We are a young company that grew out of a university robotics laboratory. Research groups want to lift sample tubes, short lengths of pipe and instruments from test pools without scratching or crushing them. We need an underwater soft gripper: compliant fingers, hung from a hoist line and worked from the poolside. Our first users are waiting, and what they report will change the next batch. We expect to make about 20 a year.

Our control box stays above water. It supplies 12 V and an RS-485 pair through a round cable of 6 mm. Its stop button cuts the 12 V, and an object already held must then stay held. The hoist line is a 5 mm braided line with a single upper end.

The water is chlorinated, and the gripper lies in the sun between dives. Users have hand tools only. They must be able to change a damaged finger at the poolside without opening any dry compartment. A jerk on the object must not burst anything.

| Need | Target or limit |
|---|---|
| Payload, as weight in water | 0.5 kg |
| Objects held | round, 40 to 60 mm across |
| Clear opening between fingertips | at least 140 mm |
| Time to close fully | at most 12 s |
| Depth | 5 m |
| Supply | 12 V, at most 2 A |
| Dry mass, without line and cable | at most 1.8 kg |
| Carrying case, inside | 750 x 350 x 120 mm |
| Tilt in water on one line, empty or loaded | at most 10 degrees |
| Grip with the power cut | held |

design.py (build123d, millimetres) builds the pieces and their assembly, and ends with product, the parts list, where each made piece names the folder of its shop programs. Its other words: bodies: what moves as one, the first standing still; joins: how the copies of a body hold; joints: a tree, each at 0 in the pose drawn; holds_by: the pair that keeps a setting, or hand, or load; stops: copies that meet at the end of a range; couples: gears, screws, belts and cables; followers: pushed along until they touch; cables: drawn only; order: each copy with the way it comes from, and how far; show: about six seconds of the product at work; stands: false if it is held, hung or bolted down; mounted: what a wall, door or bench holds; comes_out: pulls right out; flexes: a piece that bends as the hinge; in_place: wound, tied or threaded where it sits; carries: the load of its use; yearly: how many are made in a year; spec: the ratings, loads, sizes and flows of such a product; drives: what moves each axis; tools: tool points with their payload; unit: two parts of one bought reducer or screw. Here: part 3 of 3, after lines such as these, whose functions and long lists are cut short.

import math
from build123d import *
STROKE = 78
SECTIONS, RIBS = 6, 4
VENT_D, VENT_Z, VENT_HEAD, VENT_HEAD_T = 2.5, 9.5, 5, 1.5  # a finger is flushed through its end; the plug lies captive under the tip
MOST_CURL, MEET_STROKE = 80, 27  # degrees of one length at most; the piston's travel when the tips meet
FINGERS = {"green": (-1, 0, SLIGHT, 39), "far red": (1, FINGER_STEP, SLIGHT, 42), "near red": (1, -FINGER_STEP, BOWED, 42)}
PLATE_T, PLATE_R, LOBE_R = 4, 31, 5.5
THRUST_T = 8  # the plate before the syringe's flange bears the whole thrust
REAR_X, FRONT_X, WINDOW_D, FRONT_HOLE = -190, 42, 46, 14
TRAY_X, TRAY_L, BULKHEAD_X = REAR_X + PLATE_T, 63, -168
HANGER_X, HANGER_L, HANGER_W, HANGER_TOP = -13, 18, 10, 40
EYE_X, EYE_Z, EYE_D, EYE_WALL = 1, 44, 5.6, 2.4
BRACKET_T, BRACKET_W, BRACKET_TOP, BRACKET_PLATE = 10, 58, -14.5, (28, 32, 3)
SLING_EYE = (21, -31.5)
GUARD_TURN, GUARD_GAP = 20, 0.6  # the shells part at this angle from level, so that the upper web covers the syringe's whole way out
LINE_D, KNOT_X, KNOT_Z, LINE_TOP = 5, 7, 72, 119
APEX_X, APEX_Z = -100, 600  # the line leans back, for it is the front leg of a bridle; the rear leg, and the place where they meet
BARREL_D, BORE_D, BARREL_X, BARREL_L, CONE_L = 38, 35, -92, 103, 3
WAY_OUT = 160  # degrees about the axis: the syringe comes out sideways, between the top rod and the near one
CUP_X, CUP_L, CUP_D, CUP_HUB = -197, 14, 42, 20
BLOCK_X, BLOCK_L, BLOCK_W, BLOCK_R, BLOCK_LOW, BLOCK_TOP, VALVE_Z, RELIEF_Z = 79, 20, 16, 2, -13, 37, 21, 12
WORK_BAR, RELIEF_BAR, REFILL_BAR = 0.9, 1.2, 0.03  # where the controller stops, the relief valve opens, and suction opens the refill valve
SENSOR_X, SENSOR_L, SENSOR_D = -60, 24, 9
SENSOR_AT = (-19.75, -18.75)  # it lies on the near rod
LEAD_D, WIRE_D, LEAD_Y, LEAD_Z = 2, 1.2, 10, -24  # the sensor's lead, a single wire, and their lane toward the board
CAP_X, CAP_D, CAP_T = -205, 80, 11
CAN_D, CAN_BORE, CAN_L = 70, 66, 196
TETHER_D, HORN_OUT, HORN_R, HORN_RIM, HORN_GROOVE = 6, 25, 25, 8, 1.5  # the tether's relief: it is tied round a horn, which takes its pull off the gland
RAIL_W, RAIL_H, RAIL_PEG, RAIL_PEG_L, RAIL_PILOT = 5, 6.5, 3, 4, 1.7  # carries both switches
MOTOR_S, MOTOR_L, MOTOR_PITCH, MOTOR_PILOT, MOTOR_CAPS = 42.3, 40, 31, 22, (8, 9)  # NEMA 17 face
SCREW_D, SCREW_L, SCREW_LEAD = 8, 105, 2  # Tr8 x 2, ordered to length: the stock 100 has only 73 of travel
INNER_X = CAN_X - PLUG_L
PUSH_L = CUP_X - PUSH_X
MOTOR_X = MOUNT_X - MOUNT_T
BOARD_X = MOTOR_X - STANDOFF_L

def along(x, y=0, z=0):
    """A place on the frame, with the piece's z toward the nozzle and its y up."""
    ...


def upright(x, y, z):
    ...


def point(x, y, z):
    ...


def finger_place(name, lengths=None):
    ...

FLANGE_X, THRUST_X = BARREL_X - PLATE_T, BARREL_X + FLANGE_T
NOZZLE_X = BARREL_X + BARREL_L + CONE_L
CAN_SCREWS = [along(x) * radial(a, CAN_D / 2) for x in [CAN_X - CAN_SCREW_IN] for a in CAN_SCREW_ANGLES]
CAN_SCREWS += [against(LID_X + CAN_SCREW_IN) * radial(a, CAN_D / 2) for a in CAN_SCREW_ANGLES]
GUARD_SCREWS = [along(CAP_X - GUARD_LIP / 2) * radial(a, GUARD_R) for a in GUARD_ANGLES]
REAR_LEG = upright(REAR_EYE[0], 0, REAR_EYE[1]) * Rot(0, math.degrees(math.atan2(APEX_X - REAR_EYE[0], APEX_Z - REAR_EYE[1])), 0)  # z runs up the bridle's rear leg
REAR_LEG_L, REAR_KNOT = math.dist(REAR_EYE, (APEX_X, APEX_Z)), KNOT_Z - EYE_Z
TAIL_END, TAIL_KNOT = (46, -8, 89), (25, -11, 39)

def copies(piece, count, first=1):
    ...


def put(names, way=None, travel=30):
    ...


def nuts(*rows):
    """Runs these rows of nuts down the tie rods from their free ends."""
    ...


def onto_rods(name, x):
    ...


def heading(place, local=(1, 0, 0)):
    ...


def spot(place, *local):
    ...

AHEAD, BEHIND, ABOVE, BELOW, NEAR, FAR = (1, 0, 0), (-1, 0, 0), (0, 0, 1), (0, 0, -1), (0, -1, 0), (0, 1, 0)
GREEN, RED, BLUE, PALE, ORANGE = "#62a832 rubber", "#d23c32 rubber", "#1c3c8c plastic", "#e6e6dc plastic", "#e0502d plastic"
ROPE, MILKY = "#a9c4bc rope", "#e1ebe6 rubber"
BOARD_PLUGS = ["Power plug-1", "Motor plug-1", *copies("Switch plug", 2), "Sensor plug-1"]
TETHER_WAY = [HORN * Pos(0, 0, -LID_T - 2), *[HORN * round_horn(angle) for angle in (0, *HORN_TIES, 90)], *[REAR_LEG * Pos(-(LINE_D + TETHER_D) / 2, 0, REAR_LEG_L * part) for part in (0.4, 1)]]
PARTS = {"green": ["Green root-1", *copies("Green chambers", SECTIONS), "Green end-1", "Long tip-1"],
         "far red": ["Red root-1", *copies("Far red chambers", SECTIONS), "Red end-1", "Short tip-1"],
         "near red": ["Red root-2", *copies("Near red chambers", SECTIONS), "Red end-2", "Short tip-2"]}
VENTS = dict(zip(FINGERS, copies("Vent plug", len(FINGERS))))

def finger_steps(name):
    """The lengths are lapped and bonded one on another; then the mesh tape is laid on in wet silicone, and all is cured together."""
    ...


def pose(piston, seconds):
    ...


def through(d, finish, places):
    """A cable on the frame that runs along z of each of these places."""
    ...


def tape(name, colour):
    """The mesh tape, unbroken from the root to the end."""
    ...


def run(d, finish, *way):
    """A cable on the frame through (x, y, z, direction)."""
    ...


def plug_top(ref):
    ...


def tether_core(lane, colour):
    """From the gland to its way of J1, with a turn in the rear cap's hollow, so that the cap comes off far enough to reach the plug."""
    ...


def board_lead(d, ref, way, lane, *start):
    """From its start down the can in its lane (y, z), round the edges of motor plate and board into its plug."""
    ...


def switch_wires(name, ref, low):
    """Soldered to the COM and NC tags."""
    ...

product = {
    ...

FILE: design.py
    # 12 V, 2 A: from the control box above water, whose latching stop button breaks it, by the yellow tether to J1, fuse F1 and the stepper driver A1.
    # 5 V, 0.1 A: from regulator U1 to the controller U2, the RS-485 link U3 (the tether's other pair) and the pressure sensor.
    # Motor: A1, set to 1.5 A a phase, by its four-core lead from J2. It has no brake and no encoder: the screw locks itself, and U2 counts steps from the home switch.
    # A1 is off at rest; the 60 J of a stroke go into the motor's iron, and through the aluminium can into the water.
    # Limit switches, normally closed: home on J3, end of stroke on J4; each opens 4.5 mm before its stop and stays open up to it, and U2 counts the rest.
    # Pressure sensor: J5, to an analogue input of U2; its lead is pushed through the gland, and its contacts are then snapped into the plug. That lead and the motor's are drawn as one strand each
    "cables": [
        *[strand for name in FINGERS for strand in tape(name, (GREEN if name == "green" else RED).split()[0])],
        through(TETHER_D, "yellow rubber", TETHER_WAY),  # hangs slack from the bridle's rear leg, and bears no weight
        *[tether_core(k - 1.5, colour) for k, colour in enumerate(("white", "green", "black", "red"))],
        run(1.5, "black rubber", (MOTOR_X - MOTOR_L + MOTOR_CAPS[1] / 2, 0, MOTOR_S / 2 + 4, ABOVE), (BOARD_X + 8, 0, 30, BEHIND), (BOARD_X - 9, 0, 26.8, BEHIND),
            (plug_top("J2")[0] - 5, 0, 23, BELOW), (*plug_top("J2"), AHEAD)),
        *switch_wires("home", "J3", LEAD_Z - 3.4), *switch_wires("end", "J4", LEAD_Z - 2),
        board_lead(LEAD_D, "J5", 0, (LEAD_Y, LEAD_Z), (SENSOR_X, *SENSOR_AT, BEHIND), *[(x, -LEAD_Y, -PLATE_R - 0.3, BEHIND) for x in (THRUST_X + THRUST_T + 1, FLANGE_X - 1)],
                   (FLANGE_X - 12, 1, LEAD_Z - 5, (-0.8, 1, 0.3)), *[(x, LEAD_Y, LEAD_Z, BEHIND) for x in (TRAY_X + TRAY_L, REAR_X, INNER_X)]),
        run(LINE_D, ROPE, (KNOT_X - 1, 1.5, KNOT_Z - 6, (-0.2, 0.3, -1)), (EYE_X + 1.5, 8.5, EYE_Z + 7, (-0.2, 0, -1)), (EYE_X, 2, EYE_Z, NEAR), (EYE_X, -2, EYE_Z, NEAR), (EYE_X + 1.5, -8.5, EYE_Z + 7, (0.2, 0, 1)),
            (KNOT_X, 0, KNOT_Z, (0.2, 0.1, 1)), (KNOT_X + 1, 0, KNOT_Z + 10, (-0.1, 0, 1)), *[(x, 0, z, (APEX_X - KNOT_X + 8, 0, APEX_Z - LINE_TOP)) for x, z in ((KNOT_X - 8, LINE_TOP), (APEX_X, APEX_Z))]),
        through(LINE_D, ROPE, [REAR_LEG * Pos(0, y, z) * Rot(turn, 0, 0) for y, z, turn in
                               ((1.5, REAR_KNOT - 6, 195), (8.5, 7, 180), (2, 0, 90), (-2, 0, 90), (-8.5, 7, 0), (0, REAR_KNOT, 0), (0, REAR_LEG_L, 0))]),
        through(LINE_D, ROPE, [upright(APEX_X, 0, APEX_Z + z) for z in (0, 30)]),  # the hoist line, into which both legs are spliced
        run(LINE_D - 1, ROPE, (KNOT_X + 5, -2, KNOT_Z - 5, (0.5, -0.3, -1)), (*TAIL_KNOT, (0.3, -0.4, -1)), (33, -30, -12, (0.05, -0.1, -1)),
            (26, -26, -31, (-1, 0.5, -0.4)), (BRACKET_T / 2 + 2, -SLING_EYE[0], SLING_EYE[1], BEHIND), (-BRACKET_T / 2, -SLING_EYE[0], SLING_EYE[1], BEHIND)),
        run(LINE_D - 1, ROPE, *[(*at, [b - a for a, b in zip(TAIL_KNOT, TAIL_END)]) for at in (TAIL_KNOT, TAIL_END)]),
    ],
    "order": [
        put("Front cap-1"), put("O-ring-1", BEHIND), put("Rod seal-1", AHEAD), put("Rod wiper-1", AHEAD), put("Seal cover-1", AHEAD), put(copies("Cover screw", 3), AHEAD),
        put("Port ring-1", AHEAD), put("Lead penetrator-1", AHEAD),
        put(copies("Guide rod", 2), BEHIND),
        {"group": "ram", "steps": [put("Push rod-1"), put("Carrier-1", BEHIND), put("Drive nut-1", BEHIND), put(copies("Carrier screw", 4), BEHIND)]},
        put("@ram", BEHIND, PUSH_L + 20), put(copies("Stop collar", 2), BEHIND), put(copies("Collar screw", 2), ABOVE),
        {"group": "switches", "steps": [put("Switch rail-1"), *[put([f"{part}-{k}" for part in ("Limit switch", "Switch terminals", "Switch lever")], NEAR) for k in (1, 2)], put(copies("Switch screw", 4), NEAR)]},
        {"put": ["@switches"], "path": [[-RAIL_PEG_L - 1, 0, 0], [0, 0, -40]]},
        {"group": "motor", "steps": [put(["Motor caps-1", "Motor stator-1", "Lead screw-1"]), put("Motor plate-1", AHEAD, SCREW_L + 5), put(copies("Motor screw", 4), AHEAD)]},
        put("@motor", BEHIND, SCREW_L + 5), put("Rail screw-1", BEHIND, 60), put(copies("Standoff", 2), BEHIND),  # the lead screw is turned into its nut on the way
        {"group": "board", "steps": [put("Driver board-1"), put(BOARD_PLUGS, BEHIND)]},
        put("@board", BEHIND), put(copies("Board screw", 2), BEHIND),
        put(["Top rod-1", *copies("Lower rod", 2)], AHEAD), onto_rods(copies("Cap sleeve", 3), CAP_X), onto_rods("Rear plate-1", REAR_X), *nuts("before rear plate", "behind bulkhead"),
        onto_rods("Switch tray-1", TRAY_X), *nuts("before bulkhead", "before tray", "behind flange"),
        {"group": "syringe", "steps": [put(["Syringe barrel-1", "Syringe plunger-1", "Syringe piston-1"]), put("Flange plate-1", BEHIND, 110),
                                       put("Plunger cup-1", heading(along(0) * Rot(0, 0, WAY_OUT), BEHIND), CUP_D)]},
        onto_rods("@syringe", CUP_X), put("Cup screw-1", NEAR), onto_rods("Flange spacer-1", BARREL_X), onto_rods("Thrust plate-1", BARREL_X), *nuts("before flange", "behind hanger", "behind bracket"),
        put("Pressure sensor-1", (0, -1, 1)), {"put": ["Sensor tie-1"], "in_place": "tied"},  # its lead now goes through the gland to its plug, and the can is closed
        put("Can-1", BEHIND, CAN_L),
        {"group": "lid", "steps": [put("Rear cap-1"), put("O-ring-2", AHEAD), put("Tether gland-1", BEHIND), put("Tether horn-1", BEHIND), put(copies("Horn screw", 2), BEHIND)]},
        put("@lid", BEHIND), *[put(f"Can screw-{k + 1}", heading(place, ABOVE)) for k, place in enumerate(CAN_SCREWS)],
        onto_rods("Hanger-1", HANGER_X),
        *[finger_steps(name) for name in FINGERS],
        {"group": "hand", "steps": [  # the fingers go through the clamp end first, and get their plugs and tips afterwards
            put("Root clamp-1"), *[put(f"@{name}", heading(finger_place(name), BEHIND), 200) for name in FINGERS],
            *[put(part, heading(finger_place(name, SECTIONS)), 10) for name in FINGERS for part in (VENTS[name], PARTS[name][-1])],
            put("Palm-1", ABOVE), put(copies("Palm insert", 4), ABOVE), put(copies("Clamp screw", 6), ABOVE), put(copies("Clamp nut", 6), BELOW, 4),
            put(copies("Hand spacer", 4), ABOVE), put("Hand bracket-1", ABOVE), put(copies("Hand screw", 4), ABOVE)]},
        onto_rods("@hand", -BRACKET_T), *nuts("before hanger", "before bracket"), put("Nozzle hose-1", AHEAD), put("Nozzle sleeve-1", AHEAD, 60),
        *nuts("behind front plate"), onto_rods("Front plate-1", FRONT_X), *nuts("before front plate"), onto_rods("Block sleeve-1", FRONT_X),
        {"group": "valves", "steps": [put("Valve block-1"), put("Port ring-2", BEHIND), put("Hose tail-1", BEHIND), put("Port ring-3", AHEAD), put("Hose tail-2", AHEAD), put("Sense tail-1", BELOW),
                                      put("Relief valve-1", NEAR), put("Refill valve-1", FAR), put("Bleed screw-1", AHEAD)]},
        onto_rods("@valves", BLOCK_X - 2 * BLOCK_L), *nuts("before block"),
        {"put": ["Sense line-1", "Hose loop-1"], "in_place": "threaded"},  # led through the frame, and then pushed on their barbs
        {"put": [*copies("Hose tie", 3), *copies("Tether tie", 2), "Hand strap-1"], "in_place": "tied"},
        {"put": [*copies("Line knot", 2), *copies("Stopper knot", 2)], "in_place": "tied"}, {"put": ["Whipping-1"], "in_place": "wound"},
        put("Guard top-1", heading(along(0) * Rot(0, 0, GUARD_TURN), FAR), 50), put("Guard bottom-1", heading(along(0) * Rot(0, 0, GUARD_TURN), NEAR), 50),
        *[put(f"Guard screw-{k + 1}", heading(place, ABOVE)) for k, place in enumerate(GUARD_SCREWS)],
        {"put": ["Guard tie-1"], "in_place": "tied"},
    ],
    "show": [pose(MEET_STROKE, 1.5), pose(STROKE, 1.8), pose(STROKE, 0.5), pose(MEET_STROKE, 1.2), pose(0, 1)],
    # 0.9 bar on a chamber's 263 mm2, 12 mm above the tape, gives 0.28 N m, of which the finger's own rubber takes about 0.1.
    # A pipe of 60 lies in the rings 30 mm from their sides, so the green finger's half of the payload asks 0.08 N m.
    "carries": [{"on": [PARTS[name][SECTIONS - 2] for name in FINGERS], "newtons": 5}],
    "stands": False,
    # It hangs in the bridle by two eyes. Its weight lies 150 mm behind the hand in water, and 50 with the payload, so it stays within 5 degrees of level on one hoist line.
    "mounted": ["Hanger-1", "Tether horn-1"],
    "spec": {
        "grams": 1370,
        "volts": 12, "watts": 24, "ip": 68,
        "work": [{"drive": "piston", "by": "motor", "out": "piston", "travel": STROKE, "newtons": 133, "rated": 150}],  # the work ends at the fingers, beyond the water
        "loads": [{"in": "Syringe barrel-1", "bar": RELIEF_BAR}, {"in": "Palm-1", "bar": RELIEF_BAR}, {"on": "Plunger cup-1", "newtons": 161, "way": BEHIND},
                  {"on": "Thrust plate-1", "newtons": 140, "way": AHEAD}],
        "flows": [{"of": "water", "bar": WORK_BAR, "in": point(NOZZLE_X - 10, 0, 0), "out": spot(finger_place(name, SECTIONS), 0, 0, VENT_Z), "bore": 2.5} for name in FINGERS],
    },
}
